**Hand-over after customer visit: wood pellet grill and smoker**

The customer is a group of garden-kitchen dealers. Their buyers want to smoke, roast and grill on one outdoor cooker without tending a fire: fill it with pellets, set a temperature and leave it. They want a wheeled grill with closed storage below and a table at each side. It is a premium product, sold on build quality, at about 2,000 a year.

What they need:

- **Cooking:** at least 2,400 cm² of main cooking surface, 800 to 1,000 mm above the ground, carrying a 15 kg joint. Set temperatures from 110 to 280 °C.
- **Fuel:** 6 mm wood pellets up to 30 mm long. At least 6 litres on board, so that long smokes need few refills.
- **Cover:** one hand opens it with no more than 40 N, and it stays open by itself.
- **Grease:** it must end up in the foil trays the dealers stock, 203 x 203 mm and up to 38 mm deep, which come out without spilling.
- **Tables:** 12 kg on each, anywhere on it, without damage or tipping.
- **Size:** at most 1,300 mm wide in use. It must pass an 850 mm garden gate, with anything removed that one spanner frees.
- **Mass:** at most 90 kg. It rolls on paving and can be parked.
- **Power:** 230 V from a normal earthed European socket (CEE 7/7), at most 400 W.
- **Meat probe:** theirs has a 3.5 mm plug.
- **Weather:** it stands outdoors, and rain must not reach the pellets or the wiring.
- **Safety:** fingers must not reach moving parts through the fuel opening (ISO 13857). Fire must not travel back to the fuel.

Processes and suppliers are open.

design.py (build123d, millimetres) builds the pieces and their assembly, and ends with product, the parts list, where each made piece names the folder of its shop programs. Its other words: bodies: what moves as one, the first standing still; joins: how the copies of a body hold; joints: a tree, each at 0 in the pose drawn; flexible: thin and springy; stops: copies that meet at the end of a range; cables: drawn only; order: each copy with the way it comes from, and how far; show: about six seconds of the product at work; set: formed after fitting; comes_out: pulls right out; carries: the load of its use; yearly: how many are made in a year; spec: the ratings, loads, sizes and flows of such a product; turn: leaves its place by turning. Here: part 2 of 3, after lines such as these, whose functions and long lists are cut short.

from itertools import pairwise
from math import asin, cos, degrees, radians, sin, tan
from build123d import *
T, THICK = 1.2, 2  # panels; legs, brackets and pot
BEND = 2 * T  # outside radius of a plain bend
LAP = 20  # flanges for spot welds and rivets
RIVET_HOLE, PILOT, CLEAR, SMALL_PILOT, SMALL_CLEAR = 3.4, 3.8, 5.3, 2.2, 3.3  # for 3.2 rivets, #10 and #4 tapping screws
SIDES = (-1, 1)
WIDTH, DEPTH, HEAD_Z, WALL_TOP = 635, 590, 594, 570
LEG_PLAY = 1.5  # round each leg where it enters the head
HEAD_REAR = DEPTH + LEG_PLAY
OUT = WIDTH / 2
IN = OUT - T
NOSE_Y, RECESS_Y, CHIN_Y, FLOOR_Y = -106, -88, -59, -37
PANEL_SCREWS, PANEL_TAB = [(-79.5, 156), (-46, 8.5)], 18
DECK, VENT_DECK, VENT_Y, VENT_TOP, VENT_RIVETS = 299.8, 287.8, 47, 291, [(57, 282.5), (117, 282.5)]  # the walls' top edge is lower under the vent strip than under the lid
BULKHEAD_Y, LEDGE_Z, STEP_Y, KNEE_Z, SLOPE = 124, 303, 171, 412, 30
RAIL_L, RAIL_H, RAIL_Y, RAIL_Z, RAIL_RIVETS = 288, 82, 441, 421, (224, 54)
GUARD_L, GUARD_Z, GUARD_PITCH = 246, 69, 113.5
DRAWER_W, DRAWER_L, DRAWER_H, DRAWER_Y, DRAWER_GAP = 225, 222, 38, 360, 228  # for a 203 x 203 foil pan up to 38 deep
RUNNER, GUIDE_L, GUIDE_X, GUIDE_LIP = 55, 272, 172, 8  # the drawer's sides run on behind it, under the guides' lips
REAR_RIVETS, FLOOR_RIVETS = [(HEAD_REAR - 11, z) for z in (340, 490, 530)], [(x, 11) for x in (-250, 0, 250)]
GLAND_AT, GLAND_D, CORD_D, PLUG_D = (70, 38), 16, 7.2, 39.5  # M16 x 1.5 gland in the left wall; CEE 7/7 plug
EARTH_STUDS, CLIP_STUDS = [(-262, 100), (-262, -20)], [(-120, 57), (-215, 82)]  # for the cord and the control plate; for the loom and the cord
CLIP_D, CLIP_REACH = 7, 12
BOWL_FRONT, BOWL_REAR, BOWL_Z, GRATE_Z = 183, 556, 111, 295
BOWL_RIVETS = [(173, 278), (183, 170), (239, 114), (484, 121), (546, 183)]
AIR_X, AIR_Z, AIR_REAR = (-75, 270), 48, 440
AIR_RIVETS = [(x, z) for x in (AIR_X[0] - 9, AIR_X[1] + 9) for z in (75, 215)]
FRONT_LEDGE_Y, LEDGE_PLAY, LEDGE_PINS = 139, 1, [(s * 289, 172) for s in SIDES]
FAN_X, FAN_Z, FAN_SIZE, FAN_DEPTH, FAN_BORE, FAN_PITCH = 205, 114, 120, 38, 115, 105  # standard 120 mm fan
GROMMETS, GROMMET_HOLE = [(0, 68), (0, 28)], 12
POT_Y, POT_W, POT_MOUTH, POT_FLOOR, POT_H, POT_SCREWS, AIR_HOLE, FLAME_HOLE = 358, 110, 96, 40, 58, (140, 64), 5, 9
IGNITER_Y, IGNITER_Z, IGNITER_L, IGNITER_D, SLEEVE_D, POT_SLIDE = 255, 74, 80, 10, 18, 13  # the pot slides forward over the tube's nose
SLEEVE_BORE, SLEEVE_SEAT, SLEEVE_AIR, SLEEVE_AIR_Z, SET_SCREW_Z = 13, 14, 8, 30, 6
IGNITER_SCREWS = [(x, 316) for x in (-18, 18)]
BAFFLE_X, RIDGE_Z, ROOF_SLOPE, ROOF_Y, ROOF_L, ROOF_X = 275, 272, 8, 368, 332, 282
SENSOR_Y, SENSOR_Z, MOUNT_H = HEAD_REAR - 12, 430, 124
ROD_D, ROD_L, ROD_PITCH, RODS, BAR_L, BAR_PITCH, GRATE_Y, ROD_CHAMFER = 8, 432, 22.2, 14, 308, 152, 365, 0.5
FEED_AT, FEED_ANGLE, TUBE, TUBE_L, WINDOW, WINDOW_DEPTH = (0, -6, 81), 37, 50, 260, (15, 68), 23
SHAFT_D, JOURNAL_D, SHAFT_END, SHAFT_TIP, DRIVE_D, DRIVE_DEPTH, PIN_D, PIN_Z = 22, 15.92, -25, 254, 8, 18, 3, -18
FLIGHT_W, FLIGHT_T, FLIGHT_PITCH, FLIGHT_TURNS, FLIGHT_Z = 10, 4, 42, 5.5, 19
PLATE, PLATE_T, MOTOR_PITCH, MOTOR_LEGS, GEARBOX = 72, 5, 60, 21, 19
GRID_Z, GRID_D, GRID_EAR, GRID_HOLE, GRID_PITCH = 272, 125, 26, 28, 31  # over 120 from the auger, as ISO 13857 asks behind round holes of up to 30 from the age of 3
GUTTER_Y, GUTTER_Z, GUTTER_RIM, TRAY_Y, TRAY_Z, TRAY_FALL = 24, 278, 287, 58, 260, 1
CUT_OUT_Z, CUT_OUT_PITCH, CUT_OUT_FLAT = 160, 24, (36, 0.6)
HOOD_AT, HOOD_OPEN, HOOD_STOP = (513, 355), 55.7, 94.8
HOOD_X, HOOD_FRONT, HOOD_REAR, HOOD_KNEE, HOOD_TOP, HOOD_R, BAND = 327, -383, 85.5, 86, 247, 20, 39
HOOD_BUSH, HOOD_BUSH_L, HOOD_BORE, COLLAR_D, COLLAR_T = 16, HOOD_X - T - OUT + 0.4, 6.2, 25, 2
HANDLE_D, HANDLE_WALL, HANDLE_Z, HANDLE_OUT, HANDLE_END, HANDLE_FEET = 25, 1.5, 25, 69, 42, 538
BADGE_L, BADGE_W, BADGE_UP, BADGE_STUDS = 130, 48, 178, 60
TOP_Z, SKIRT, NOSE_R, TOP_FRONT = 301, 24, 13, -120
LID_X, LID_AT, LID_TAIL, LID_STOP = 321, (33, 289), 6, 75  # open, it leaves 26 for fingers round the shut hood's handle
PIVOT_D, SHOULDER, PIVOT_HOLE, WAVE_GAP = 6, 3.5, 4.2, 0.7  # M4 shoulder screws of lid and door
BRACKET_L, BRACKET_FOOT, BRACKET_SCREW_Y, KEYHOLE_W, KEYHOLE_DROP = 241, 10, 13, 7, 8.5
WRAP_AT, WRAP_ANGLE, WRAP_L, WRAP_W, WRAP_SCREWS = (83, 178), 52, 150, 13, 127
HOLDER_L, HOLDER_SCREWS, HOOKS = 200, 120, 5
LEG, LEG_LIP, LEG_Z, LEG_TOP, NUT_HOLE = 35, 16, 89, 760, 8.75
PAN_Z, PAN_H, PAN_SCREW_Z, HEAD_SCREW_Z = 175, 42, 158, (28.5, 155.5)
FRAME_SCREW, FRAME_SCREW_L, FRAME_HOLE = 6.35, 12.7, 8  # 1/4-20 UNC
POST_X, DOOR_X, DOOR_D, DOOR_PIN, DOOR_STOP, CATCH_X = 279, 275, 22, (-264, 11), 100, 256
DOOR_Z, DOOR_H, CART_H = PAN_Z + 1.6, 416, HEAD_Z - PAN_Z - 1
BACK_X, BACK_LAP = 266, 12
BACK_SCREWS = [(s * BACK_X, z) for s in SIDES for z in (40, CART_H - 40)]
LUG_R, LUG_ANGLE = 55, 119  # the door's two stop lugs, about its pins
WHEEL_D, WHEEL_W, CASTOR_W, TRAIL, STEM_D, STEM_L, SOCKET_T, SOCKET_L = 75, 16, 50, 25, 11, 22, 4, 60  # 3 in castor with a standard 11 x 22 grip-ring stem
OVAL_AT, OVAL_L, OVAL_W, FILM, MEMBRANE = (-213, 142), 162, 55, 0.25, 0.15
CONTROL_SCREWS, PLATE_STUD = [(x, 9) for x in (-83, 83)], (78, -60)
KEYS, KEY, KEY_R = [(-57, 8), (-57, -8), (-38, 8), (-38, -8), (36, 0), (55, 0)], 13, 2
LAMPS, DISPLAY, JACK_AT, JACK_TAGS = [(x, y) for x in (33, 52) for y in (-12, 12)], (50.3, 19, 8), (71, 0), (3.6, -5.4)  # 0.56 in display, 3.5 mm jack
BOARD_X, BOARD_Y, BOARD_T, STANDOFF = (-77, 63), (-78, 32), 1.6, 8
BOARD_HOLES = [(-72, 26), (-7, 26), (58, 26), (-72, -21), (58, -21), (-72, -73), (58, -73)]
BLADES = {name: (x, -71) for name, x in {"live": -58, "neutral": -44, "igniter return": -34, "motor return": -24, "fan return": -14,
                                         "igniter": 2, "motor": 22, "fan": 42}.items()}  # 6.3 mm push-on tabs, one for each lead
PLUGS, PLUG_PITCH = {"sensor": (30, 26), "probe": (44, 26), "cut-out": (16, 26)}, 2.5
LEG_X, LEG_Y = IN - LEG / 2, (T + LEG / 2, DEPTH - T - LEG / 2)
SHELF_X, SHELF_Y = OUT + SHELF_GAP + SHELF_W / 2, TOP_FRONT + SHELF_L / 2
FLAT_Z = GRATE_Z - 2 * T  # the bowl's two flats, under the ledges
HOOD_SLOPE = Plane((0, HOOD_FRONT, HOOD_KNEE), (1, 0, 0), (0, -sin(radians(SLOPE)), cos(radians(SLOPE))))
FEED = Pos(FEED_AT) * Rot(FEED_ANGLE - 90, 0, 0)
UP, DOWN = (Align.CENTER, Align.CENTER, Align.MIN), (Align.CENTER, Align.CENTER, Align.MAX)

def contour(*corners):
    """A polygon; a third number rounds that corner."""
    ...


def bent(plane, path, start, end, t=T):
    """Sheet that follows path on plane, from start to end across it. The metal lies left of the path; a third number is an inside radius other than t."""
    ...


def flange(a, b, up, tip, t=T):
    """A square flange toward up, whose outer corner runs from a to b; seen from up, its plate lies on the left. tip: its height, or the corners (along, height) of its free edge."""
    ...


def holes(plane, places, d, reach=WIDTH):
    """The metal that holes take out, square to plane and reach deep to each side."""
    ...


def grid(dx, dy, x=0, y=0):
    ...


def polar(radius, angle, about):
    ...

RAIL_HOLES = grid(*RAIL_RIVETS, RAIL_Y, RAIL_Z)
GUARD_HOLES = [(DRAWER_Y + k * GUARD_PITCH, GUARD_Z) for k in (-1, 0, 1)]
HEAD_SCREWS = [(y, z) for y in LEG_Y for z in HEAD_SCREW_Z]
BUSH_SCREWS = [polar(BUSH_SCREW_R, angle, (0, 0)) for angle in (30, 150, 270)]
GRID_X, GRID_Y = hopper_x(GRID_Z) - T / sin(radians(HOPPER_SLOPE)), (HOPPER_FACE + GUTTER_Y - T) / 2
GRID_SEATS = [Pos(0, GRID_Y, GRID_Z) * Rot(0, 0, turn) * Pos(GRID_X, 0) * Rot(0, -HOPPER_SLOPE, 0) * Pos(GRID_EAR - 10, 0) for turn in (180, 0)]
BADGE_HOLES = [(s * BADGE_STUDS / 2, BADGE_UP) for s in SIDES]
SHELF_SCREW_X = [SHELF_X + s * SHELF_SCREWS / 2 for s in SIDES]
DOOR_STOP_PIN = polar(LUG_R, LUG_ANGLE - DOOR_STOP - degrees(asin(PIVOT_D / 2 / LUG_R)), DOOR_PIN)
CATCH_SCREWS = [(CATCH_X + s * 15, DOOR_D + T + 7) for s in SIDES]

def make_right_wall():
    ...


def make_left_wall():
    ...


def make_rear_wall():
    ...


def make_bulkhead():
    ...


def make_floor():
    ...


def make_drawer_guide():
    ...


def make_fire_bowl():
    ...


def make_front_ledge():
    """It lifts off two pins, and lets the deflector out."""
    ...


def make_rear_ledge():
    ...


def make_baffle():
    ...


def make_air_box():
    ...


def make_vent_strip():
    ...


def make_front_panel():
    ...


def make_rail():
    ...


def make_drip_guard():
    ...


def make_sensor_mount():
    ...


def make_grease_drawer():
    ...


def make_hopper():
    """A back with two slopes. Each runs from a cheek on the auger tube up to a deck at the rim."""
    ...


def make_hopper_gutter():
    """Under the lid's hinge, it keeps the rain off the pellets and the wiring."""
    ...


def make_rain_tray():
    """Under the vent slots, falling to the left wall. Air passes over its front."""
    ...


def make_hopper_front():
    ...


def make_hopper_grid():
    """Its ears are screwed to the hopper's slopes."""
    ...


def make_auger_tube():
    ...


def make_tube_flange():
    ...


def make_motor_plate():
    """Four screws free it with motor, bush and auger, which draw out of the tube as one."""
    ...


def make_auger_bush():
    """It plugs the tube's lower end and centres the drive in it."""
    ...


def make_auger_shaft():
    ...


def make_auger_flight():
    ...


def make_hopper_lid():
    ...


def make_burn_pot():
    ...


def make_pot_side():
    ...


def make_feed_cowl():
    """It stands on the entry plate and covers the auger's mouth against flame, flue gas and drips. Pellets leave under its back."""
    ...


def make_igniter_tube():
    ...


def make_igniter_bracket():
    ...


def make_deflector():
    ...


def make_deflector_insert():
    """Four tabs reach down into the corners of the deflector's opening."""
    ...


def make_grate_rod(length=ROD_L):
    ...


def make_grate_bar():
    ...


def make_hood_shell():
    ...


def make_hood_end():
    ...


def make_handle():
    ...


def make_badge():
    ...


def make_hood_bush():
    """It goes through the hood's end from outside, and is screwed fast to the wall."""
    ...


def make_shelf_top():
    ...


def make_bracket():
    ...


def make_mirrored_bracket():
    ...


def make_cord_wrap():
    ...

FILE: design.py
def make_tool_holder():
    with BuildPart() as holder:
        add(bent(Plane.XZ, [(9, 0), (-11, 0), (-11, -22)], -HOLDER_L / 2, HOLDER_L / 2, THICK))
        for k in range(HOOKS):
            y = k * (HOLDER_L - 12) / (HOOKS - 1) - HOLDER_L / 2
            add(bent(Plane.XZ, [(-11, -18), (-11, -38), (-31, -38), (-31, -26)], y, y + 12, THICK))
        fillet([e for e in holder.edges().filter_by(Axis.X) if e.center().X < -25 and e.center().Z > -27], 4)
        add(holes(Plane.XY, [(0, s * HOLDER_SCREWS / 2) for s in SIDES], CLEAR), mode=Mode.SUBTRACT)
    return holder.part

# ---- Cart

def make_leg():
    nuts = [(LEG / 2, z - LEG_Z) for z in (PAN_SCREW_Z, *(HEAD_Z + z for z in HEAD_SCREW_Z))]
    with BuildPart() as leg:
        add(bent(Plane.XY, [(LEG_LIP, LEG), (0, LEG), (0, 0), (LEG, 0), (LEG, LEG_LIP)], 0, LEG_TOP - LEG_Z, THICK))
        for face in (Plane.XZ, Plane.YZ):
            add(holes(face, nuts, NUT_HOLE, THICK), mode=Mode.SUBTRACT)
    return leg.part


def make_bottom_pan():
    notch = LEG + T + 0.5
    corners = [Vector(OUT, 0), Vector(-OUT, 0), Vector(-OUT, DEPTH), Vector(OUT, DEPTH), Vector(OUT, 0)]
    ear = [(-2, 3 * T), (-2, 0), (1.7 - notch, 0, 4), (1.7 - notch, PAN_H, 4)]
    with BuildPart() as pan:
        with BuildSketch():
            with Locations((0, DEPTH / 2)):
                Rectangle(WIDTH - 2 * BEND, DEPTH - 2 * BEND)
            with Locations(*corners):
                Rectangle(2 * notch, 2 * notch, mode=Mode.SUBTRACT)
            for places, d in (([DOOR_PIN], PIVOT_HOLE), ([DOOR_STOP_PIN], PIVOT_D + 0.1), (CATCH_SCREWS, SMALL_PILOT)):
                with Locations(*places):
                    Circle(d / 2, mode=Mode.SUBTRACT)
        extrude(amount=-T)
        for a, b in pairwise(corners):
            way, length = (b - a).normalized(), (b - a).length - 2 * notch
            add(flange(a + way * notch, b - way * notch, (0, 0, -1), ear + [(length - s, *rest) for s, *rest in ear[::-1]]))
        add(holes(Plane.YZ, [(y, PAN_SCREW_Z - PAN_Z) for y in LEG_Y], FRAME_HOLE), mode=Mode.SUBTRACT)
        add(holes(Plane.XZ, [(s * LEG_X, PAN_SCREW_Z - PAN_Z) for s in SIDES], FRAME_HOLE), mode=Mode.SUBTRACT)
    return pan.part


def make_cart_side():
    with BuildPart() as side:
        add(bent(Plane.XY, [(POST_X, 0), (OUT, 0), (OUT, DEPTH), (BACK_X - BACK_LAP, DEPTH)], 0, CART_H))
        add(holes(Plane.XZ.offset(-DEPTH), BACK_SCREWS[2:], PILOT, T), mode=Mode.SUBTRACT)
    return side.part


def make_cart_back():
    x = BACK_X - BACK_LAP - 2 * LEG_PLAY
    with BuildPart() as back:
        with BuildSketch(Plane.XZ):
            with Locations((0, CART_H / 2)):
                RectangleRounded(2 * (BACK_X + BACK_LAP), CART_H - 2 * BEND, 3)
            with Locations(*BACK_SCREWS):
                Circle(3.5, mode=Mode.SUBTRACT)  # wide, for the play of the legs
        extrude(amount=T)
        add(flange((x, 0, CART_H), (-x, 0, CART_H), (0, -1, 0), LEG_LIP))
        add(flange((-x, 0, 0), (x, 0, 0), (0, -1, 0), LEG_LIP))
    return back.part


def make_door():
    grip, left = DOOR_X - 53, BEND - DOOR_X
    lug = [polar(r, LUG_ANGLE + turn, DOOR_PIN) for r, turn in ((LUG_R + 7, 18), (LUG_R + 7, 0), (LUG_R - 9, 0), (LUG_R - 20, -55))]
    edge = [(left, LAP), (*lug[0], 4), (*lug[1], 2), lug[2], (*lug[3], 10), (left + 40, LAP), (grip - 3, LAP)]
    with BuildPart() as door:
        add(bent(Plane.XY, [(-DOOR_X, LAP), (-DOOR_X, 0), (grip, 0), (grip + DOOR_D, DOOR_D), (DOOR_X, DOOR_D), (DOOR_X, T), (DOOR_X - 16, T)], BEND, DOOR_H - BEND))
        add(flange((left, 0, DOOR_H), (grip - 3, 0, DOOR_H), (0, 1, 0), [(x - left, *rest) for x, *rest in edge]))
        mirror(about=Plane.XY.offset(DOOR_H / 2))
        add(holes(Plane.XY, [DOOR_PIN], PIVOT_D + 0.3), mode=Mode.SUBTRACT)
    return door.part


# ---- Controller

def make_control_plate():
    with BuildPart() as plate:
        with BuildSketch():
            add(contour((-92, BOARD_Y[0] - 4, 4), (92, BOARD_Y[0] - 4, 4), (92, BOARD_Y[1] + 4, 4), (-92, BOARD_Y[1] + 4, 4)))
            Rectangle(DISPLAY[0] + 0.7, DISPLAY[1] + 0.7, mode=Mode.SUBTRACT)
            with Locations(*KEYS):
                RectangleRounded(KEY + 1, KEY + 1, KEY_R, mode=Mode.SUBTRACT)
            for places, d in ((LAMPS, 4.4), ([JACK_AT], 6.2), (BOARD_HOLES, 4.2), (CONTROL_SCREWS, SMALL_PILOT), ([PLATE_STUD], 4)):
                with Locations(*places):
                    Circle(d / 2, mode=Mode.SUBTRACT)
        extrude(amount=-T)
    return plate.part


def make_key_membrane(t=MEMBRANE):
    """Clear: it seals the windows of the keypad, and gives over each switch."""
    with BuildPart() as film:
        with BuildSketch():
            Ellipse(OVAL_L / 2 - 1, OVAL_W / 2 - 1)
            with Locations(JACK_AT):
                Circle(3.1, mode=Mode.SUBTRACT)
        extrude(amount=t)
    return film.part


def make_keypad():
    """Its thickness keeps the membrane off the switches."""
    with BuildPart() as film:
        add(make_key_membrane(FILM))
        with BuildSketch():
            Rectangle(DISPLAY[0] - 1, DISPLAY[1] - 1)
            with Locations(*KEYS):
                RectangleRounded(KEY, KEY, KEY_R)
            with Locations(*LAMPS):
                Circle(1.5)
        extrude(amount=FILM, mode=Mode.SUBTRACT)
    return film.part


def make_board():
    with BuildPart() as board:
        with BuildSketch():
            with Locations((sum(BOARD_X) / 2, sum(BOARD_Y) / 2)):
                Rectangle(BOARD_X[1] - BOARD_X[0], BOARD_Y[1] - BOARD_Y[0])
            with Locations(*BOARD_HOLES):
                Circle(1.6, mode=Mode.SUBTRACT)
        extrude(amount=BOARD_T)
    return board.part


# ---- Bought parts

def turned(*steps, bore=0):
    """A round part from (diameter, from z, to z)."""
    with BuildPart() as part:
        for d, low, high in steps:
            with Locations((0, 0, low)):
                Cylinder(d / 2, high - low, align=UP)
        if bore:
            Hole(bore / 2)
    return part.part


def hexagon(flats, height, bore=0):
    with BuildPart() as part:
        with BuildSketch():
            RegularPolygon(flats / 2, 6, major_radius=False)
            if bore:
                Circle(bore / 2, mode=Mode.SUBTRACT)
        extrude(amount=height)
    return part.part


def make_flange_nut(d, flats, height, brim):
    with BuildPart() as nut:
        add(hexagon(flats, height, d))
        add(turned((brim, 0, d / 6), bore=d))
    return nut.part


def make_weld_nut():
    with BuildPart() as nut:
        Box(7, 7, 3.5, align=UP)
        Hole(2)
    return nut.part


def make_screw(d, length, head, height, point=0):
    """A pan or button head screw."""
    tip = [(d / 2, point - length), (d / 10, -length)] if point else [(d / 2, -length)]
    with BuildPart() as screw:
        with BuildSketch(Plane.XZ):
            add(contour((0, height), (head / 2, height, 0.6 * height), (head / 2, 0), (d / 2, 0), *tip, (0, -length)))
        revolve(axis=Axis.Z)
        with Locations((0, 0, height)):
            for turn in (0, 90):
                Box(0.5 * head, 0.12 * head, height, rotation=(0, 0, turn), mode=Mode.SUBTRACT)
    return screw.part


def make_frame_screw():
    with BuildPart() as screw:
        add(turned((FRAME_SCREW, -FRAME_SCREW_L, 0), (12.5, 0, 1.3)))
        add(hexagon(9.5, 6))
    return screw.part


def make_rivet():
    with BuildPart() as rivet:
        add(turned((6.7, 0, 1.1), (3.2, -BEND, 0), (4.6, -BEND - 3, -BEND), bore=1.9))
        fillet(rivet.edges().group_by(Axis.Z)[-1].sort_by(SortBy.RADIUS)[-1], 0.9)
    return rivet.part


def make_socket():
    inside = LEG - 2 * THICK
    with BuildPart() as socket:
        with BuildSketch():
            RectangleRounded(inside - 0.6, inside - 0.6, THICK)
        extrude(amount=SOCKET_L)
        with BuildSketch(*[Plane.XY.offset(z) for z in range(2, SOCKET_L, 14)]):
            RectangleRounded(inside + 0.08, inside + 0.08, THICK + 0.1)
        extrude(amount=1.5)
        Cylinder(LEG / 2 - 0.5, SOCKET_T, align=DOWN)
        with Locations((0, 0, -SOCKET_T)):
            Cylinder(STEM_D / 2, STEM_L + 1, align=UP, mode=Mode.SUBTRACT)
    return socket.part


AXLE = Location((TRAIL, 0, WHEEL_D / 2), (90, 0, 0))
SEAT_Z, CLIP_Z = LEG_Z - SOCKET_T, CLIP_D / 2 + 2.3
GUARD_T, LOCK_T, STUD_FOOT, GLAND_H = 1.6, 0.9, 0.8, 23  # fan guard, M4 spring washer, flange of a weld stud, cord gland


def make_castor_fork():
    gap = CASTOR_W - 2 * WHEEL_W - 0.6
    with BuildPart() as fork:
        with Locations(AXLE):
            Cylinder(WHEEL_D / 2 - 1, gap)
            Hole(4.1)
        with Locations((0, 0, SEAT_Z - 1.5)):
            Cylinder(gap / 2 - 0.2, 40, align=DOWN)
            Cylinder(4.1, 28, align=DOWN, mode=Mode.SUBTRACT)
        with Locations(Location((TRAIL + WHEEL_D / 2 - 1, 0, WHEEL_D / 2 + 16), (0, -20, 0))):  # brake pedal
            Box(14, gap - 1, 4)
    return fork.part


def make_castor_wheels():
    with BuildPart() as wheels:
        with Locations(*[AXLE * Pos(0, 0, s * (CASTOR_W - WHEEL_W) / 2) for s in SIDES]):
            Cylinder(WHEEL_D / 2, WHEEL_W)
        fillet(wheels.edges().filter_by(GeomType.CIRCLE), 3)
        with Locations(AXLE):
            Cylinder(4, CASTOR_W - WHEEL_W)
    return wheels.part

def make_fan_frame():
    with BuildPart() as frame:
        with BuildSketch(Plane.XY, Plane.XY.offset(FAN_DEPTH - 5)):
            RectangleRounded(FAN_SIZE, FAN_SIZE, 6)
            with GridLocations(FAN_PITCH, FAN_PITCH, 2, 2):
                Circle(2.15, mode=Mode.SUBTRACT)
        extrude(amount=5)
        Cylinder(FAN_SIZE / 2 - 0.2, FAN_DEPTH, align=UP)
        Hole(FAN_BORE / 2)
        add(turned((64, 0, 5), (4, 5, 30)))
        with PolarLocations(44.5, 3, -90):
            Box(27, 5, 5, align=UP)
    return frame.part


def make_fan_rotor():
    with BuildPart() as rotor:
        add(turned((64, 5.4, FAN_DEPTH - 0.5), bore=4.1))
        for k in range(5):
            with Locations(Rot(0, 0, 72 * k) * Location((40, 0, 21), (-38, 0, 0))):
                Box(26, 42, 1.5)
    return rotor.part


def make_fan_guard():
    with BuildPart() as guard:
        with BuildSketch():
            for r in range(58, 0, -8):
                Circle(r + 0.8)
                Circle(r - 0.8, mode=Mode.SUBTRACT)
            with PolarLocations(38, 4, 45):
                Rectangle(72, 3.2)
            with GridLocations(FAN_PITCH, FAN_PITCH, 2, 2):
                Circle(4.5)
                Circle(2.3, mode=Mode.SUBTRACT)
        extrude(amount=GUARD_T)
    return guard.part

def make_cut_out():
    with BuildPart() as stat:
        add(turned((17, 0, STUD_FOOT), (15, 0, 11)))
        with BuildSketch(Plane.XY.offset(STUD_FOOT)):
            SlotOverall(CUT_OUT_PITCH + 8, 8)
            Circle(10)
            with GridLocations(CUT_OUT_PITCH, 0, 2, 1):
                Circle(1.7, mode=Mode.SUBTRACT)
        extrude(amount=0.6)
        with Locations((0, -6, 11), (0, 6, 11)):
            Box(6.3, 0.8, 9, align=UP)
    return stat.part


def make_cable_clip():  # band and lining as one
    with BuildPart() as clip:
        with BuildSketch(Plane.YZ):
            add(contour((-CLIP_REACH, 0), (6, 0), (6, 1.8), (-CLIP_REACH, 1.8)))
            with Locations((-CLIP_REACH, CLIP_Z)):
                Circle(CLIP_Z)
                Circle(CLIP_D / 2, mode=Mode.SUBTRACT)
        extrude(amount=6, both=True)
        Hole(2.65)
    return clip.part


def make_gear_motor():
    face = -PLATE_T - MOTOR_LEGS
    with BuildPart() as motor:
        with BuildSketch(Plane.XY.offset(face)):
            RectangleRounded(PLATE, PLATE, 6)
        extrude(amount=-GEARBOX)
        with Locations((0, 0, face)), GridLocations(MOTOR_PITCH, MOTOR_PITCH, 2, 2):
            Cylinder(5, MOTOR_LEGS, align=UP)
            Cylinder(2.15, 4 * MOTOR_LEGS, mode=Mode.SUBTRACT)
        with Locations((0, 0, face)):
            Cylinder(DRIVE_D / 2, 15, align=DOWN, mode=Mode.SUBTRACT)
        with Locations((0, 0, face - GEARBOX)):
            Box(46, 56, 28, align=DOWN)  # laminations
            Cylinder(11, 38, align=DOWN)  # rear bearing
        with Locations((0, 20, face - GEARBOX - 14)):
            Box(30, 24, 26)  # coil
    return motor.part


def make_motor_shaft():
    with BuildPart() as shaft:
        add(turned((DRIVE_D - 0.06, -PLATE_T - MOTOR_LEGS - 15, SHAFT_END + DRIVE_DEPTH - 3)))
        add(holes(Plane.YZ, [(0, PIN_Z)], PIN_D), mode=Mode.SUBTRACT)
    return shaft.part


def make_sensor():
    with BuildPart() as sensor:
        add(turned((4, 0, 60), (6, -10, 0)))
        add(hexagon(10, 5))
    return sensor.part


def make_cord_gland():  # body, seals and dome nut as one, closed on the cord
    with BuildPart() as gland:
        add(turned((GLAND_D, -7, 0), (19, 0, 1), (18, 1, GLAND_H)))
        fillet(gland.edges().sort_by(Axis.Z)[-1], 4)
        with Locations((0, 0, 1), (0, 0, 6.5)):
            add(hexagon(19, 4.5))
        Hole(CORD_D / 2)
    return gland.part


def make_mains_plug():  # CEE 7/7
    with BuildPart() as plug:
        with BuildSketch(Plane.XZ):
            add(contour((0, 0), (18.4, 0), (18.4, 17.5), (PLUG_D / 2, 17.5), (PLUG_D / 2, 21.5), (9, 38), (6.5, 38), (5, 62), (0, 62)))
        revolve(axis=Axis.Z)
        with GridLocations(19, 0, 2, 1):
            Cylinder(2.4, 19, align=DOWN)
        with GridLocations(0, 42, 1, 2):  # earth contacts
            Box(9, 10, 17.5, align=UP, mode=Mode.SUBTRACT)
    return plug.part


def make_ring_terminal():
    with BuildPart() as terminal:
        add(turned((8, 0, 0.8)))
        with Locations((6, 0, 0)):
            Box(8, 3, 0.8, align=UP)
        with Locations(Location((12, 0, 2.15), (0, 90, 0))):
            Cylinder(2.1, 10)
        Hole(2.15)
    return terminal.part


def make_display():
    with BuildPart() as display:
        Box(*DISPLAY, align=UP)
        with BuildSketch(Plane.XY.offset(DISPLAY[2])):
            with GridLocations(12.7, 0, 4, 1):
                with GridLocations(0, 6.4, 1, 3):
                    Rectangle(5, 1.2)
                with GridLocations(6.8, 6.4, 2, 2):
                    Rectangle(1.2, 5)
        extrude(amount=-0.2, mode=Mode.SUBTRACT)
    return display.part


def make_jack():
    with BuildPart() as jack:
        with Locations((0, -0.75)):
            Box(9, 10.5, 10, align=DOWN)
        with Locations(*[(0, y, -10) for y in JACK_TAGS]):
            Box(1.2, 0.3, 3.5, align=DOWN)
        Cylinder(3, 4.5, align=UP)
        Cylinder(1.8, 19, mode=Mode.SUBTRACT)
    return jack.part


def make_catch():
    with BuildPart() as catch:
        with Locations((0, 6.5)):
            Box(20, 13, 13, align=UP)
        with BuildSketch(Plane.XY.shift_origin((0, 7, 0))):
            Rectangle(40, 12)
            with GridLocations(30, 0, 2, 1):
                SlotOverall(6, 3.5, rotation=90, mode=Mode.SUBTRACT)  # set to the door
        extrude(amount=3)
    return catch.part


def make_foil_pan():
    with BuildPart() as pan:
        for inset, mode in ((0, Mode.ADD), (0.3, Mode.SUBTRACT)):
            for size, z in ((180, inset), (203, 34)):
                with BuildSketch(Plane.XY.offset(z)):
                    RectangleRounded(size - 2 * inset, size - 2 * inset, 20 - inset)
            loft(mode=mode)
    return pan.part


# ---- Assembly

def facing(point, way):
    return Plane(point, z_dir=way).location


def on_walls(places, x=OUT, out=1):
    """Places on both side walls, the left ones first, with z outward (or inward)."""
    return [HEAD * facing((s * x, y, z), (s * out, 0, 0)) for s in SIDES for y, z in places]


def door_seats(p):
    """On the bottom pan and under the head's floor, with z toward the door."""
    return [Pos(*p, PAN_Z), HEAD * Pos(p) * DOWNWARD]


def world(place, *point):
    return [round(v, 3) for v in (place * Pos(*point)).position]


HEAD = Pos(0, 0, HEAD_Z)
HOOD = HEAD * Pos(0, *HOOD_AT) * Rot(-HOOD_OPEN, 0, 0)
AUGER = HEAD * FEED
POT = HEAD * Pos(0, POT_Y, BOWL_Z + T)
IGNITER = HEAD * Pos(0, IGNITER_Y, IGNITER_Z) * Rot(-90, 0, 0)
FAN = HEAD * Pos(FAN_X, BULKHEAD_Y, FAN_Z) * Rot(90, 0, 0)
CONTROL = HEAD * Pos(OVAL_AT[0], RECESS_Y + T, OVAL_AT[1]) * Rot(90, 0, 0)
GLAND = HEAD * facing((-OUT, *GLAND_AT), (-1, 0, 0))
PLUG = Pos(-430, 520, PLUG_D / 2) * Rot(90, 0, 0)
WRAP = HEAD * Pos(-OUT - WRAP_AT[0], 0, WRAP_AT[1]) * Rot(0, WRAP_ANGLE, 0)
BADGE = HOOD * HOOD_SLOPE.location
HALF_TURNS = [Pos(0, DEPTH / 2) * Rot(0, 0, turn) for turn in (180, 0)]  # left, right
LEG_AT = [(-LEG_X, LEG_Y[0]), (LEG_X, LEG_Y[0]), (LEG_X, LEG_Y[1]), (-LEG_X, LEG_Y[1])]
PAN_SCREWS = [facing((s * OUT, y, PAN_SCREW_Z), (s, 0, 0)) for s in SIDES for y in LEG_Y] + [facing((s * LEG_X, y, PAN_SCREW_Z), (0, way, 0)) for y, way in ((0, -1), (DEPTH, 1)) for s in SIDES]
DOWNWARD = Rot(180, 0, 0)
CUT_OUT = AUGER * Pos(0, CUT_OUT_FLAT[1] - TUBE / 2, CUT_OUT_Z) * Rot(90, 0, 90)  # on top of the auger tube, against the bulkhead: the nearest cool place to the fire
EARTHS = [CONTROL * Pos(PLATE_STUD) * DOWNWARD] + [HEAD * Pos(p) for p in EARTH_STUDS]
CLIPS = [HEAD * Pos(p) for p in CLIP_STUDS]
MOTOR_SEATS = [AUGER * Pos(x, y, -PLATE_T - MOTOR_LEGS - GEARBOX) * DOWNWARD for x, y in grid(MOTOR_PITCH, MOTOR_PITCH)]
FAN_SEATS = [FAN * Pos(x, y, FAN_DEPTH + GUARD_T) for x, y in grid(FAN_PITCH, FAN_PITCH)]
CROSS_RIVETS = [HEAD * facing((x, y, z), (0, way, 0)) for places, y, way in ((FLOOR_RIVETS, HEAD_REAR, 1), (AIR_RIVETS, BULKHEAD_Y, -1)) for x, z in places]

if __name__ == "__main__":
    rivet, tapping, small, frame_screw = make_rivet(), make_screw(4.8, 9.5, 9.1, 3.7, 3.8), make_screw(2.9, 9.5, 5.6, 2.4, 2.3), make_frame_screw()
    captive, lock, stud = turned((NUT_HOLE - 0.1, -1.4, 0), (11, 0, 5), bore=FRAME_SCREW), turned((7.6, 0, LOCK_T), bore=4.1), turned((4, 0, 10))
    nut3, nut4, nut6 = make_flange_nut(3, 5.5, 3.7, 7.5), make_flange_nut(4, 7, 4.7, 10), make_flange_nut(6, 10, 6, 14.2)
    guide, baffle, rail, guard, drawer, foil, pot_side = make_drawer_guide(), make_baffle(), make_rail(), make_drip_guard(), make_grease_drawer(), make_foil_pan(), make_pot_side()
    rod, bar, hood_end, hood_bush, shelf, bracket, mirrored = make_grate_rod(), make_grate_bar(), make_hood_end(), make_hood_bush(), make_shelf_top(), make_bracket(), make_mirrored_bracket()
    leg, cart_side, socket, fork, wheels = make_leg(), make_cart_side(), make_socket(), make_castor_fork(), make_castor_wheels()
    stem, pin = turned((STEM_D, 0, STEM_L), (16, -1.5, 0), (8, -28, 0)), turned((PIVOT_D, 0, 10), (12, -1.2, 0))
    pivot, weld_nut, washer = turned((4, -7, 0), (PIVOT_D, 0, SHOULDER), (10, SHOULDER, SHOULDER + 2.5)), make_weld_nut(), turned((12, 0, 1.6), bore=6.4)
    sided = lambda y: [HEAD * Pos(0, y) * Rot(0, 0, turn) for turn in (180, 0)]
    assembly = Compound(children=[
        HEAD * Pos(-OUT, 0) * make_left_wall(),  # Left wall
        HEAD * Pos(IN, 0) * make_right_wall(),  # Right wall
        HEAD * Pos(0, HEAD_REAR) * make_rear_wall(),  # Rear wall
        HEAD * Pos(0, BULKHEAD_Y) * make_bulkhead(),  # Bulkhead
        HEAD * make_floor(),  # Floor
        *[p * Pos(s * GUIDE_X, DRAWER_GAP / 2, T) * guide for p in sided(DRAWER_Y) for s in SIDES],  # Drawer guide
        HEAD * make_fire_bowl(),  # Fire bowl
        HEAD * Pos(0, FRONT_LEDGE_Y, FLAT_Z + T) * make_front_ledge(),  # Front ledge
        *[HEAD * Pos(*p, FLAT_Z) * pin for p in LEDGE_PINS],  # Ledge pin
        HEAD * Pos(0, HEAD_REAR - T, FLAT_Z + T) * Rot(0, 0, 180) * make_rear_ledge(),  # Rear ledge
        *[HEAD * Pos(x, 0) * baffle for x in (-BAFFLE_X - T, BAFFLE_X)],  # Baffle
        HEAD * Pos(0, 0, AIR_Z) * make_air_box(),  # Air box
        HEAD * Pos(0, VENT_Y, VENT_TOP) * make_vent_strip(),  # Vent strip
        HEAD * make_front_panel(),  # Front panel
        *[p * Pos(-IN, 0, RAIL_Z) * rail for p in sided(RAIL_Y)[::-1]],  # Rail
        *[p * Pos(OUT, 0, GUARD_Z) * guard for p in sided(DRAWER_Y)],  # Drip guard
        HEAD * Pos(0, HEAD_REAR - T, SENSOR_Z) * make_sensor_mount(),  # Sensor mount
        *[p * Pos(OUT, 0, T) * drawer for p in sided(DRAWER_Y)],  # Grease drawer
        *[p * Pos(OUT - 104, 0, 2 * T) * foil for p in sided(DRAWER_Y)],  # Foil pan
        *[p * rivet for p in on_walls(BOWL_RIVETS + RAIL_HOLES) + on_walls(GUARD_HOLES, OUT + T) + on_walls(VENT_RIVETS, OUT + T) + on_walls(REAR_RIVETS) + CROSS_RIVETS],  # Rivet
        *[p * tapping for p in on_walls(PANEL_SCREWS)],  # Panel screw
        HEAD * make_hopper(),  # Hopper
        HEAD * make_hopper_gutter(),  # Hopper gutter
        HEAD * Pos(0, 0, TRAY_Z) * Rot(0, -TRAY_FALL, 0) * make_rain_tray(),  # Rain tray
        HEAD * make_hopper_front(),  # Hopper front
        HEAD * Pos(0, GRID_Y, GRID_Z) * make_hopper_grid(),  # Hopper grid
        *[HEAD * p * Pos(0, 0, THICK) * tapping for p in GRID_SEATS],  # Grid screw
        HEAD * Pos(0, TOP_FRONT, TOP_Z) * make_hopper_lid(),  # Hopper lid
        *[p * pivot for p in on_walls([LID_AT])],  # Lid screw
        *[p * weld_nut for p in on_walls([LID_AT], IN, -1)],  # Lid nut
        *[p * turned((12, 0, 0.5), bore=6.4) for p in on_walls([LID_AT])],  # Wave washer
        *[p * washer for p in on_walls([LID_AT], OUT + WAVE_GAP)],  # Lid washer
        AUGER * make_auger_tube(),  # Auger tube
        AUGER * make_tube_flange(),  # Tube flange
        AUGER * Pos(0, 0, -PLATE_T) * make_motor_plate(),  # Motor plate
        AUGER * make_auger_bush(),  # Auger bush
        *[AUGER * Pos(*p, -PLATE_T) * DOWNWARD * make_screw(4.2, 16, 8, 3.5, 3.4) for p in BUSH_SCREWS],  # Bush screw
        AUGER * make_auger_shaft(),  # Auger shaft
        AUGER * Pos(0, 0, FLIGHT_Z) * make_auger_flight(),  # Auger flight
        AUGER * Pos(0, 0, PIN_Z) * Rot(0, 90, 0) * turned((PIN_D, -8, 8), bore=1.8),  # Cross pin
        AUGER * make_gear_motor(),  # Gear motor
        AUGER * make_motor_shaft(),  # Motor shaft
        *[p * lock for p in MOTOR_SEATS + FAN_SEATS],  # Spring washer
        *[p * Pos(0, 0, LOCK_T) * turned((4, -50, 0), (7, 0, 4)) for p in MOTOR_SEATS],  # Motor screw
        CUT_OUT * make_cut_out(),  # Thermal cut-out
        *[CUT_OUT * Pos(s * CUT_OUT_PITCH / 2, 0) * turned((4.5, 0, STUD_FOOT), (3, 0, 8)) for s in SIDES],  # Cut-out stud
        *[CUT_OUT * Pos(s * CUT_OUT_PITCH / 2, 0, STUD_FOOT + 0.6) * nut3 for s in SIDES],  # Cut-out nut
        POT * make_burn_pot(),  # Burn pot
        *[POT * Rot(0, 0, turn) * pot_side for turn in (180, 0)],  # Pot side
        HEAD * make_feed_cowl(),  # Feed cowl
        *[POT * Pos(x, y, THICK) * tapping for x, y in grid(*POT_SCREWS)],  # Pot screw
        IGNITER * make_igniter_tube(),  # Igniter tube
        HEAD * Pos(0, 0, AIR_Z + T) * make_igniter_bracket(),  # Igniter bracket
        IGNITER * turned((IGNITER_D, -2, IGNITER_L - 2)),  # Igniter
        IGNITER * Pos(0, -IGNITER_D / 2 - 5, SET_SCREW_Z) * Rot(90, 0, 0) * turned((4, -5, 0)),  # Set screw
        *[HEAD * Pos(x, y, AIR_Z + T + THICK) * tapping for x, y in IGNITER_SCREWS],  # Igniter screw
        FAN * make_fan_frame(),  # Fan frame
        FAN * make_fan_rotor(),  # Fan rotor
        FAN * Pos(0, 0, FAN_DEPTH) * make_fan_guard(),  # Fan guard
        *[p * Pos(0, 0, LOCK_T) * make_screw(4, 45, 8, 3.1) for p in FAN_SEATS],  # Fan screw
        *[FAN * Pos(x, y, -T) * DOWNWARD * turned((5.4, -0.9, 0), (7.9, 0, 2), bore=4) for x, y in grid(FAN_PITCH, FAN_PITCH)],  # Fan nut
        *[HEAD * facing((x, BULKHEAD_Y, z), (0, 1, 0)) * turned((16, -2, 0), (GROMMET_HOLE, 0, T), (16, T, T + 2), bore=8) for x, z in GROMMETS],  # Grommet
        HEAD * Pos(0, SENSOR_Y, SENSOR_Z) * make_sensor(),  # Sensor
        HEAD * Pos(0, SENSOR_Y, SENSOR_Z - T) * DOWNWARD * nut6,  # Sensor nut
        HEAD * Pos(0, SENSOR_Y, GRATE_Z) * turned((7.5, -5, 0), (11, 0, 2), bore=4.5),  # Lead bush
        GLAND * make_cord_gland(),  # Cord gland
        GLAND * Pos(0, 0, -T) * DOWNWARD * hexagon(22, 5, GLAND_D),  # Gland nut
        PLUG * make_mains_plug(),  # Mains plug
        *[p * stud for p in EARTHS],  # Earth stud
        *[p * Pos(0, 0, T) * make_ring_terminal() for p in EARTHS],  # Earth terminal
        *[p * Pos(0, 0, T + 0.8) * nut4 for p in EARTHS],  # Earth nut
        *[p * stud for p in CLIPS],  # Clip stud
        *[p * Pos(0, 0, T) * make_cable_clip() for p in CLIPS],  # Cable clip
        *[p * Pos(0, 0, T + 1.8) * nut4 for p in CLIPS],  # Clip nut
        CONTROL * make_control_plate(),  # Control plate
        CONTROL * make_keypad(),  # Keypad
        CONTROL * Pos(0, 0, FILM) * make_key_membrane(),  # Key membrane
        CONTROL * Pos(0, 0, -STANDOFF - BOARD_T) * make_board(),  # Board
        CONTROL * Pos(0, 0, -STANDOFF) * make_display(),  # LED display
        *[CONTROL * Pos(p) * DOWNWARD * turned((4.2, 0, STANDOFF), bore=3) for p in BOARD_HOLES],  # Standoff

        *[CONTROL * Pos(*p, -STANDOFF - BOARD_T) * DOWNWARD * make_screw(3, 6, 5.6, 2.4) for p in BOARD_HOLES],  # Board screw
        CONTROL * Pos(*JACK_AT, -T) * make_jack(),  # Probe jack
        CONTROL * Pos(*JACK_AT, MEMBRANE + FILM) * turned((8, 0, 1.8), bore=6),  # Jack nut
        *[CONTROL * Pos(*p, T) * small for p in CONTROL_SCREWS],  # Control screw
        HEAD * Pos(0, ROOF_Y, RIDGE_Z) * make_deflector(),  # Deflector
        HEAD * Pos(0, ROOF_Y, RIDGE_Z) * make_deflector_insert(),  # Deflector insert
        *[HEAD * facing(((k + 0.5 - RODS) * ROD_PITCH, GRATE_Y, GRATE_Z + ROD_D / 2), (0, 1, 0)) * rod for k in range(2 * RODS)],  # Grate rod

        *[HEAD * facing((s * RODS * ROD_PITCH / 2, GRATE_Y + k * BAR_PITCH, GRATE_Z - ROD_D / 2), (1, 0, 0)) * bar for s in SIDES for k in (-1, 0, 1)],  # Grate bar
        HOOD * make_hood_shell(),  # Hood shell
        *[HOOD * Pos(s * (HOOD_X - 1.5 * T), 0) * hood_end for s in SIDES],  # Hood end
        HOOD * Pos(0, HOOD_FRONT, HANDLE_Z) * make_handle(),  # Handle
        BADGE * Pos(0, BADGE_UP) * make_badge(),  # Badge
        *[BADGE * Pos(*p, THICK) * DOWNWARD * turned((3, 0, 8)) for p in BADGE_HOLES],  # Badge stud
        *[BADGE * Pos(*p, -T) * DOWNWARD * nut3 for p in BADGE_HOLES],  # Badge nut
        *[p * hood_bush for p in on_walls([HOOD_AT])],  # Hood bush
        *[p * make_screw(6, 20, 10.5, 3.3) for p in on_walls([HOOD_AT], OUT + HOOD_BUSH_L + COLLAR_T)],  # Hood screw
        *[p * nut6 for p in on_walls([HOOD_AT], IN, -1)],  # Hood nut
        *[HEAD * Pos(s * SHELF_X, TOP_FRONT, TOP_Z) * shelf for s in SIDES],  # Shelf top
        *[HEAD * p * Pos(OUT, -DEPTH / 2) * bracket for p in HALF_TURNS],  # Bracket
        *[HEAD * p * Pos(-OUT, -DEPTH / 2) * mirrored for p in HALF_TURNS[::-1]],  # Mirrored bracket
        *[HEAD * Pos(s * x, y, TOP_Z - SKIRT - THICK) * DOWNWARD * tapping for s in SIDES for x in SHELF_SCREW_X for y in (BRACKET_SCREW_Y, DEPTH - BRACKET_SCREW_Y)],  # Shelf screw
        WRAP * make_cord_wrap(),  # Cord wrap
        *[WRAP * facing((s * WRAP_SCREWS / 2, THICK, 0), (0, 1, 0)) * make_screw(4.8, 6.35, 9.1, 3.3) for s in SIDES],  # Wrap screw
        HEAD * Pos(-SHELF_SCREW_X[1], SHELF_Y, TOP_Z - SKIRT) * make_tool_holder(),  # Tool holder
        *[HEAD * Pos(-SHELF_SCREW_X[1], SHELF_Y + s * HOLDER_SCREWS / 2, TOP_Z - SKIRT - THICK) * DOWNWARD * tapping for s in SIDES],  # Holder screw
        *[Pos(*p, LEG_Z) * Rot(0, 0, 90 * k) * Pos(-LEG / 2, -LEG / 2) * leg for k, p in enumerate(LEG_AT)],  # Leg
        *[p * Pos(0, 0, -T - THICK) * DOWNWARD * captive for p in on_walls(HEAD_SCREWS) + PAN_SCREWS],  # Captive nut
        *[p * frame_screw for p in on_walls(HEAD_SCREWS, OUT + THICK) + PAN_SCREWS],  # Frame screw
        Pos(0, 0, PAN_Z) * make_bottom_pan(),  # Bottom pan
        *[Pos(0, 0, PAN_Z + 0.5) * p * cart_side for p in (Pos(0, 0, CART_H) * Rot(0, 180, 0), Pos())],  # Cart side
        Pos(0, DEPTH + T, PAN_Z + 0.5) * make_cart_back(),  # Cart back
        *[facing((x, DEPTH + T, PAN_Z + 0.5 + z), (0, 1, 0)) * tapping for x, z in BACK_SCREWS],  # Back screw
        Pos(0, 0, DOOR_Z) * make_door(),  # Door
        *[p * pivot for p in door_seats(DOOR_PIN)],  # Door screw
        *[p * Pos(0, 0, -T) * DOWNWARD * weld_nut for p in door_seats(DOOR_PIN)],  # Door nut
        *[p * Pos(0, 0, -T) * pin for p in door_seats(DOOR_STOP_PIN)],  # Door pin
        Pos(*DOOR_PIN, PAN_Z) * washer,  # Door washer
        Pos(CATCH_X, DOOR_D + T, PAN_Z) * make_catch(),  # Magnetic catch
        *[Pos(*p, PAN_Z + 3) * small for p in CATCH_SCREWS],  # Catch screw
        *[Pos(*p, LEG_Z) * socket for p in LEG_AT],  # Castor socket
        *[Pos(*p, SEAT_Z) * stem for p in LEG_AT],  # Castor stem
        *[Pos(p) * fork for p in LEG_AT],  # Castor fork
        *[Pos(p) * wheels for p in LEG_AT],  # Castor wheels
    ])


# ---- Product

def made(material, finish, *names):
    return {name: {"folder": name.lower().replace(" ", "_"), "material": material, "finish": finish} for name in names}


def bought(name, material, finish, grams, *threads):
    """threads: (male, diameter, pitch, from z, to z)."""
    cut = [{"male": male, "d": d, "pitch": pitch, "from": [0, 0, a], "to": [0, 0, b]} for male, d, pitch, a, b in threads]
    return {"bought": name, "material": material, "finish": finish, "grams": grams} | ({"threads": cut} if cut else {})


def each(piece, first, last=None):
    """Copies 1 to first, or first to last."""
    return [f"{piece}-{k}" for k in (range(first, last + 1) if last else range(1, first + 1))]


def put(copies, way=None, travel=900):
    copies = [copies] if isinstance(copies, str) else copies
    return {"put": copies} | ({"from": list(way), "travel": travel} if way else {})


def by_path(copies, *moves):
    return put(copies) | {"path": [list(move) for move in moves]}


def tilted(y, z, angle):
    """It leaves its place by lifting its front about a line across the head."""
    return {"turn": {"at": world(HEAD, 0, y, z), "axis": [-1, 0, 0], "angle": angle}}


def from_sides(piece, count=1, skip=0, inside=False, travel=40):
    """count copies on the left wall, then as many on the right."""
    return [put(each(piece, skip + k * count + 1, skip + (k + 1) * count), (-s if inside else s, 0, 0), travel) for k, s in enumerate(SIDES)]


def group(name, *steps):
    return {"group": name, "steps": list(steps)}


def hinge(name, on, at, axis, **more):
    return {"name": name, "type": "hinge", "on": on, "moves": name, "at": list(at), "axis": list(axis)} | more


def wire(colour, *points, d=2):
    ways = [Vector(b) - Vector(a) for a, b in zip(points[:1] + points, points[1:] + points[-1:])]
    return {"d": d, "finish": colour, "through": [["frame", p, list(way.normalized())] for p, way in zip(points, ways)]}


def from_board(name, dx=0):
    """A lead's first points: on its terminal behind the board, and clear of it."""
    x, y = (BLADES | PLUGS)[name]
    return [world(CONTROL, x + dx, y, -STANDOFF - BOARD_T - back) for back in (5, 25)]


def loom(s, *points):
    """Points in the head, for the left or the right lead of a pair."""
    return [world(HEAD, x + 1.1 * s, y + 1.1 * s, z) for x, y, z in points]


def clipped(k, clip=0, off=2):
    """Through a cable clip, as one lead of four."""
    return [world(CLIPS[clip] * Pos(0, -CLIP_REACH, T + CLIP_Z) * Rot(90 * k, 0, 0), x, 0, off) for x in (-12, 12)]


STEEL, ABOVE, BELOW, AHEAD, BEHIND = "stainless steel 304", (0, 0, 1), (0, 0, -1), (0, -1, 0), (0, 1, 0)
UP_FEED, UNDER_FEED, HOOD_FACE, BADGE_FACE = Plane(FEED).z_dir, Plane(FEED).y_dir, -Plane(HOOD).y_dir, Plane(BADGE).z_dir
CASTOR, FAN_UNIT, MOTOR_UNIT = "twin-wheel castor 75, stem 11 x 22, brake, 75 kg", "mains axial fan 120 x 120 x 38, IP55, 230 V, 20 W, 160 m3/h", "shaded-pole gear motor 230 V, 30 W, 2 rpm, 5 N m, thermally protected"
JACK_UNIT, GLAND_UNIT = "probe jack 3.5 mm, two-pole, M6 neck", "nylon cord gland M16 x 1.5 with lock nut, closed on a 7 mm cord, IP68"
GRATES = [(each("Grate rod", k * RODS + 1, (k + 1) * RODS), each("Grate bar", 3 * k + 1, 3 * k + 3)) for k in (0, 1)]
WALLS = ["Left wall-1", "Right wall-1"]
NUTS = {1: (1, 2, 9, 13), 2: (5, 6, 11, 14), 3: (7, 8, 12, 16), 4: (3, 4, 10, 15)}  # of each leg: three in its side, one in its end
WELDS = {  # resistance welds where sheets lap or rods cross and under nuts, pins and studs; TIG elsewhere, and watertight at gutter and rain tray
    "Bulkhead-1": WALLS + ["Floor-1", "Rain tray-1"], "Rear wall-1": ["Sensor mount-1"], "Floor-1": WALLS + each("Drawer guide", 4) + ["Door pin-2", "Door nut-2"],
    "Lid nut-1": WALLS[:1], "Lid nut-2": WALLS[1:], "Fire bowl-1": each("Baffle", 2) + each("Ledge pin", 2) + ["Air box-1", "Rear ledge-1"],
    "Hopper-1": WALLS + ["Hopper gutter-1", "Hopper front-1", "Auger tube-1"], "Hopper front-1": WALLS + ["Auger tube-1"], "Hopper gutter-1": WALLS, "Rain tray-1": WALLS,
    "Auger tube-1": ["Tube flange-1"] + each("Cut-out stud", 2), "Auger shaft-1": ["Auger flight-1"], "Burn pot-1": each("Pot side", 2) + ["Feed cowl-1"], "Igniter tube-1": ["Igniter bracket-1"],
    "Hood shell-1": each("Hood end", 2) + ["Handle-1"], "Cart side-1": ["Leg-1", "Leg-4"], "Cart side-2": ["Leg-2", "Leg-3"],
    "Bottom pan-1": ["Door pin-1", "Door nut-1"], **{f"Leg-{k}": [f"Captive nut-{n}" for n in nuts] for k, nuts in NUTS.items()},
    **{bar: rods for rods, bars in GRATES for bar in bars}}
PRESSED = {  # nuts, studs and standoffs are self-clinching: the sheet flows into their groove
    "Auger shaft-1": ["Cross pin-1"], "Bulkhead-1": each("Fan nut", 4), "Floor-1": each("Earth stud", 2, 3) + each("Clip stud", 2),
    "Control plate-1": each("Standoff", len(BOARD_HOLES)) + ["Earth stud-1"], "Badge-1": each("Badge stud", 2),
    **{f"Leg-{k}": [f"Castor socket-{k}"] for k in NUTS}}
UPPER, LOWER = ([(x, BULKHEAD_Y + dy, z) for dy in (-20, 20)] for x, z in GROMMETS)
TO_EARTH = [[world(p, x, 0, T + 2.15) for x in (35, 17)] for p in EARTHS]
SHEATH = clipped(0, 1, 0)  # the cord's sheath ends behind its own clip
CABLES = [  # mains leads end in insulated push-on receptacles
    wire("black rubber", *[world(PLUG, 0, 0, z) for z in (60, 120)], (-400, 200, 60), (-385, 90, 450), *[world(GLAND, 0, 0, z) for z in (45, GLAND_H, -7, -35)], *SHEATH, d=CORD_D),
    *[wire(colour, SHEATH[1], *loom(s, (-180, 68, 16), (-185, 40, 50), (-230, -25, 68)), *from_board(name)[::-1]) for name, colour, s in (("live", "brown plastic", -1), ("neutral", "blue plastic", 1))],
    wire("green plastic", SHEATH[1], *loom(0, (-180, 78, 12), (-190, 102, 12)), *TO_EARTH[1], d=3),
    wire("green plastic", *TO_EARTH[0][::-1], *loom(0, (-95, -45, 60), (-150, -20, 25)), *TO_EARTH[2], d=3),
    *[wire("white rubber", *from_board(name), *clipped(k), *loom(s, (-30, 70, 45), *UPPER), world(IGNITER, 2 * s, 0, -2)) for name, s, k in (("igniter", 1, 0), ("igniter return", -1, 1))],
    *[wire("red plastic", *from_board(name), *[world(AUGER, x, 26, 5 * s - 58) for x in (-60, -15)]) for name, s in (("motor", 1), ("motor return", -1))],
    *[wire("black plastic", *from_board(name), *clipped(k), *loom(s, (-60, 50, 14), (60, 70, 30)), *[world(FAN, x, 2 * s, FAN_DEPTH / 2) for x in (-90, -FAN_SIZE / 2 + 0.2)])
      for name, s, k in (("fan", 1, 2), ("fan return", -1, 3))],
    # The sensor's lead has bare ends for a screw terminal, and is laid between the drawer guides before the rear wall goes on
    *[wire("stainless steel", *from_board("sensor", s * PLUG_PITCH / 2), *loom(s, (-140, -10, 100), (-40, 70, 32), *LOWER, (0, SENSOR_Y - 60, 28), (0, SENSOR_Y, 80), (0, SENSOR_Y, GRATE_Z),
                                                                              (0, SENSOR_Y, SENSOR_Z - 10)), d=1.5) for s in SIDES],
    # The cut-out drops the igniter and signals the controller, which shows an error and runs the auger to push the embers out
    *[wire("yellow plastic", *from_board("cut-out", s * PLUG_PITCH / 2), *loom(s, (-175, 20, 175), (-120, 70, 205)), *[world(CUT_OUT, 0, s * 6, z) for z in (36, 18)], d=1.5) for s in SIDES],
    *[wire("grey plastic", *from_board("probe", s * PLUG_PITCH / 2), *[world(CONTROL * Pos(JACK_AT), 0, y, -T - z) for z in (30, 13)], d=1.2) for s, y in zip(SIDES, JACK_TAGS)],
]

product = {
    "name": "Wood pellet grill and smoker",
    "yearly": 2000,
    "pieces": {
        **made("stainless steel 430", "stainless steel", "Left wall", "Right wall", "Rear wall", "Bulkhead", "Floor", "Drawer guide", "Fire bowl", "Front ledge", "Rear ledge", "Baffle", "Air box", "Vent strip", "Front panel",
               "Rail", "Drip guard", "Sensor mount", "Grease drawer", "Hopper", "Hopper gutter", "Rain tray", "Hopper front", "Hopper grid", "Hopper lid", "Control plate", "Hood shell", "Hood end", "Badge",
               "Shelf top", "Bracket", "Mirrored bracket", "Cord wrap", "Tool holder", "Leg", "Bottom pan", "Cart side", "Cart back", "Door"),
        **made(STEEL, "stainless steel", "Auger tube", "Tube flange", "Motor plate", "Auger shaft", "Auger flight", "Burn pot", "Pot side", "Feed cowl", "Igniter tube",
               "Igniter bracket", "Deflector", "Deflector insert", "Grate rod", "Grate bar", "Handle"),
        **made("brass C360", "brass", "Hood bush"),
        **made("acetal (POM)", "white plastic", "Auger bush"),
        **made("PET", "black plastic", "Keypad"),
        "Key membrane": {"folder": "key_membrane", "material": "PET", "finish": "clear", "flexible": True},
        **made("FR4", "green", "Board"),
        **{name: {"bought": "TAPPING 4.8x9.5", "finish": "stainless steel"} for name in ("Panel screw", "Pot screw", "Igniter screw", "Grid screw", "Back screw")},
        **{name: {"bought": "TAPPING 4.8x9.5", "finish": "black zinc steel"} for name in ("Shelf screw", "Holder screw")},
        **{name: {"bought": "TAPPING 2.9x9.5", "finish": "stainless steel"} for name in ("Control screw", "Catch screw")},
        **{name: {"bought": size, "finish": "stainless steel"} for name, size in {
            "Motor screw": "ISO4762 M4x50", "Fan screw": "ISO7045 M4x45", "Board screw": "ISO7045 M3x6", "Hood screw": "ISO7380 M6x20", "Set screw": "ISO4026 M4x5",
            "Bush screw": "TAPPING 4.2x16", "Wave washer": "DIN137 M6", "Fan nut": "CLINCH M4", "Standoff": "STANDOFF M3x8", "Earth stud": "STUD M4x10", "Clip stud": "STUD M4x10", "Badge stud": "STUD M3x8"}.items()},
        **{name: bought(f"serrated flange nut M{d}, stainless", STEEL, "stainless steel", grams, (False, d, pitch, 0, height)) for d, pitch, height, grams, names in (
            (3, 0.5, 3.7, 0.6, ("Badge nut", "Cut-out nut")), (4, 0.7, 4.7, 1.3, ("Earth nut", "Clip nut")), (6, 1, 6, 3.8, ("Hood nut", "Sensor nut"))) for name in names},
        "Spring washer": bought("spring lock washer M4, DIN 127 B, 4.1 x 7.6 x 0.9, stainless", "stainless spring steel 301", "stainless steel", 0.2),
        "Lid washer": {"bought": "NYLON M6", "finish": "white plastic"},
        "Wrap screw": bought("blunt thread-cutting screw 10-32 x 1/4 in, stainless", STEEL, "stainless steel", 2, (True, 4.8, -0.79, 0, -6.35)),
        "Cut-out stud": bought("weld stud M3 x 8, ISO 13918 PT, stainless", STEEL, "stainless steel", 0.5, (True, 3, 0.5, STUD_FOOT, 8)),
        "Door washer": bought("plain washer M6, 6.4 x 12 x 1.6, brass", "brass", "brass", 1.1),
        "Frame screw": bought("hex washer head screw 1/4-20 x 1/2 in, stainless", STEEL, "stainless steel", 6, (True, FRAME_SCREW, 1.27, 0, -FRAME_SCREW_L)),
        "Captive nut": bought("round projection weld nut 1/4-20 with pilot, stainless", STEEL, "stainless steel", 2, (False, FRAME_SCREW, 1.27, 5, -1.4)),
        "Rivet": bought("stainless blind rivet 3.2 x 6, dome, grip 0.5 to 3", STEEL, "stainless steel", 0.7) | {"set": True},
        **dict.fromkeys(("Lid screw", "Door screw"), bought("low-head socket shoulder screw 6 x 3.5, M4, stainless, with locking patch", STEEL, "stainless steel", 2.8, (True, 4, 0.7, 0, -7))),
        **dict.fromkeys(("Lid nut", "Door nut"), bought("square weld nut M4, DIN 928, without pilot, stainless", STEEL, "stainless steel", 1, (False, 4, 0.7, 0, 3.5))),
        **dict.fromkeys(("Door pin", "Ledge pin"), bought("projection weld pin 6 x 10, stainless", STEEL, "stainless steel", 3)),
        "Cross pin": bought("stainless spring pin 3 x 16", "stainless spring steel 301", "stainless steel", 0.6),
        "Gear motor": bought(MOTOR_UNIT, "steel", "zinc steel", 1000),
        "Motor shaft": bought(MOTOR_UNIT, "steel", "steel", 13),
        "Fan frame": bought(FAN_UNIT, "die-cast aluminium", "black paint", 341),
        "Fan rotor": bought(FAN_UNIT, "steel hub with pa6 blades", "dark grey plastic", 209),
        "Igniter": bought("pellet igniter cartridge 10 x 80, for running in air, 230 V 250 W", STEEL, "stainless steel", 29),
        "Sensor": bought("Pt1000 temperature probe 4 x 60, M6, 500 C, braided lead", STEEL, "stainless steel", 11, (True, 6, 1, 0, -10)),
        "Lead bush": bought("steatite bush 7.5 x 4.5, flange 11", "ceramic", "white ceramic", 0.8),
        "Thermal cut-out": bought("bimetal thermal cut-out, 90 C, opens when hot, resets itself at 75 C, gold contacts", "phenolic", "black plastic", 6),
        "Fan guard": bought("wire finger guard for a 120 mm fan", "steel", "chrome", 45),
        "Cable clip": bought("cable clip for a 7 mm cord or bundle, stainless band 12 wide with a rubber lining", STEEL, "stainless steel", 5),
        "Cord gland": bought(GLAND_UNIT, "pa6", "black plastic", 6.4, (True, GLAND_D, 1.5, 0, -7)),
        "Gland nut": bought(GLAND_UNIT, "pa6", "black plastic", 1.3, (False, GLAND_D, 1.5, 0, 5)),
        "Mains plug": bought("European mains plug CEE 7/7, IP44, 10 A, moulded on a 2 m outdoor rubber cord H05RN-F 3 x 1 mm2", "pvc", "black plastic", 196),
        "Earth terminal": bought("earth ring terminal M4, crimped, 1.5 mm2", "copper", "tinned", 1),
        "Grommet": bought("silicone grommet for a 12 mm hole, 12 x 8, 1 mm panel", "silicone", "black rubber", 1),
        "LED display": bought("four-digit LED display 0.56 in, red, common cathode", "epoxy", "dark red plastic", 8),
        "Probe jack": bought(JACK_UNIT, "pa6, glass-filled", "black plastic", 1.2, (True, 6, 0.5, 0, 4.5)),
        "Jack nut": bought(JACK_UNIT, "brass, nickel-plated", "nickel", 0.4, (False, 6, 0.5, 0, 1.8)),
        "Magnetic catch": bought("magnetic catch 40 x 13, 3 kg", "abs", "black plastic", 11),
        "Foil pan": bought("aluminium foil pan 8 x 8 in", "aluminium", "aluminium", 14),
        "Castor socket": bought("ribbed castor socket for square leg 35 x 35 x 2, stem 11", "pa6", "black plastic", 35),
        "Castor stem": bought(CASTOR, "zinc steel", "zinc steel", 30),
        "Castor fork": bought(CASTOR, "pa6", "black plastic", 60),
        "Castor wheels": bought(CASTOR, "pa6", "black plastic", 90),
    },
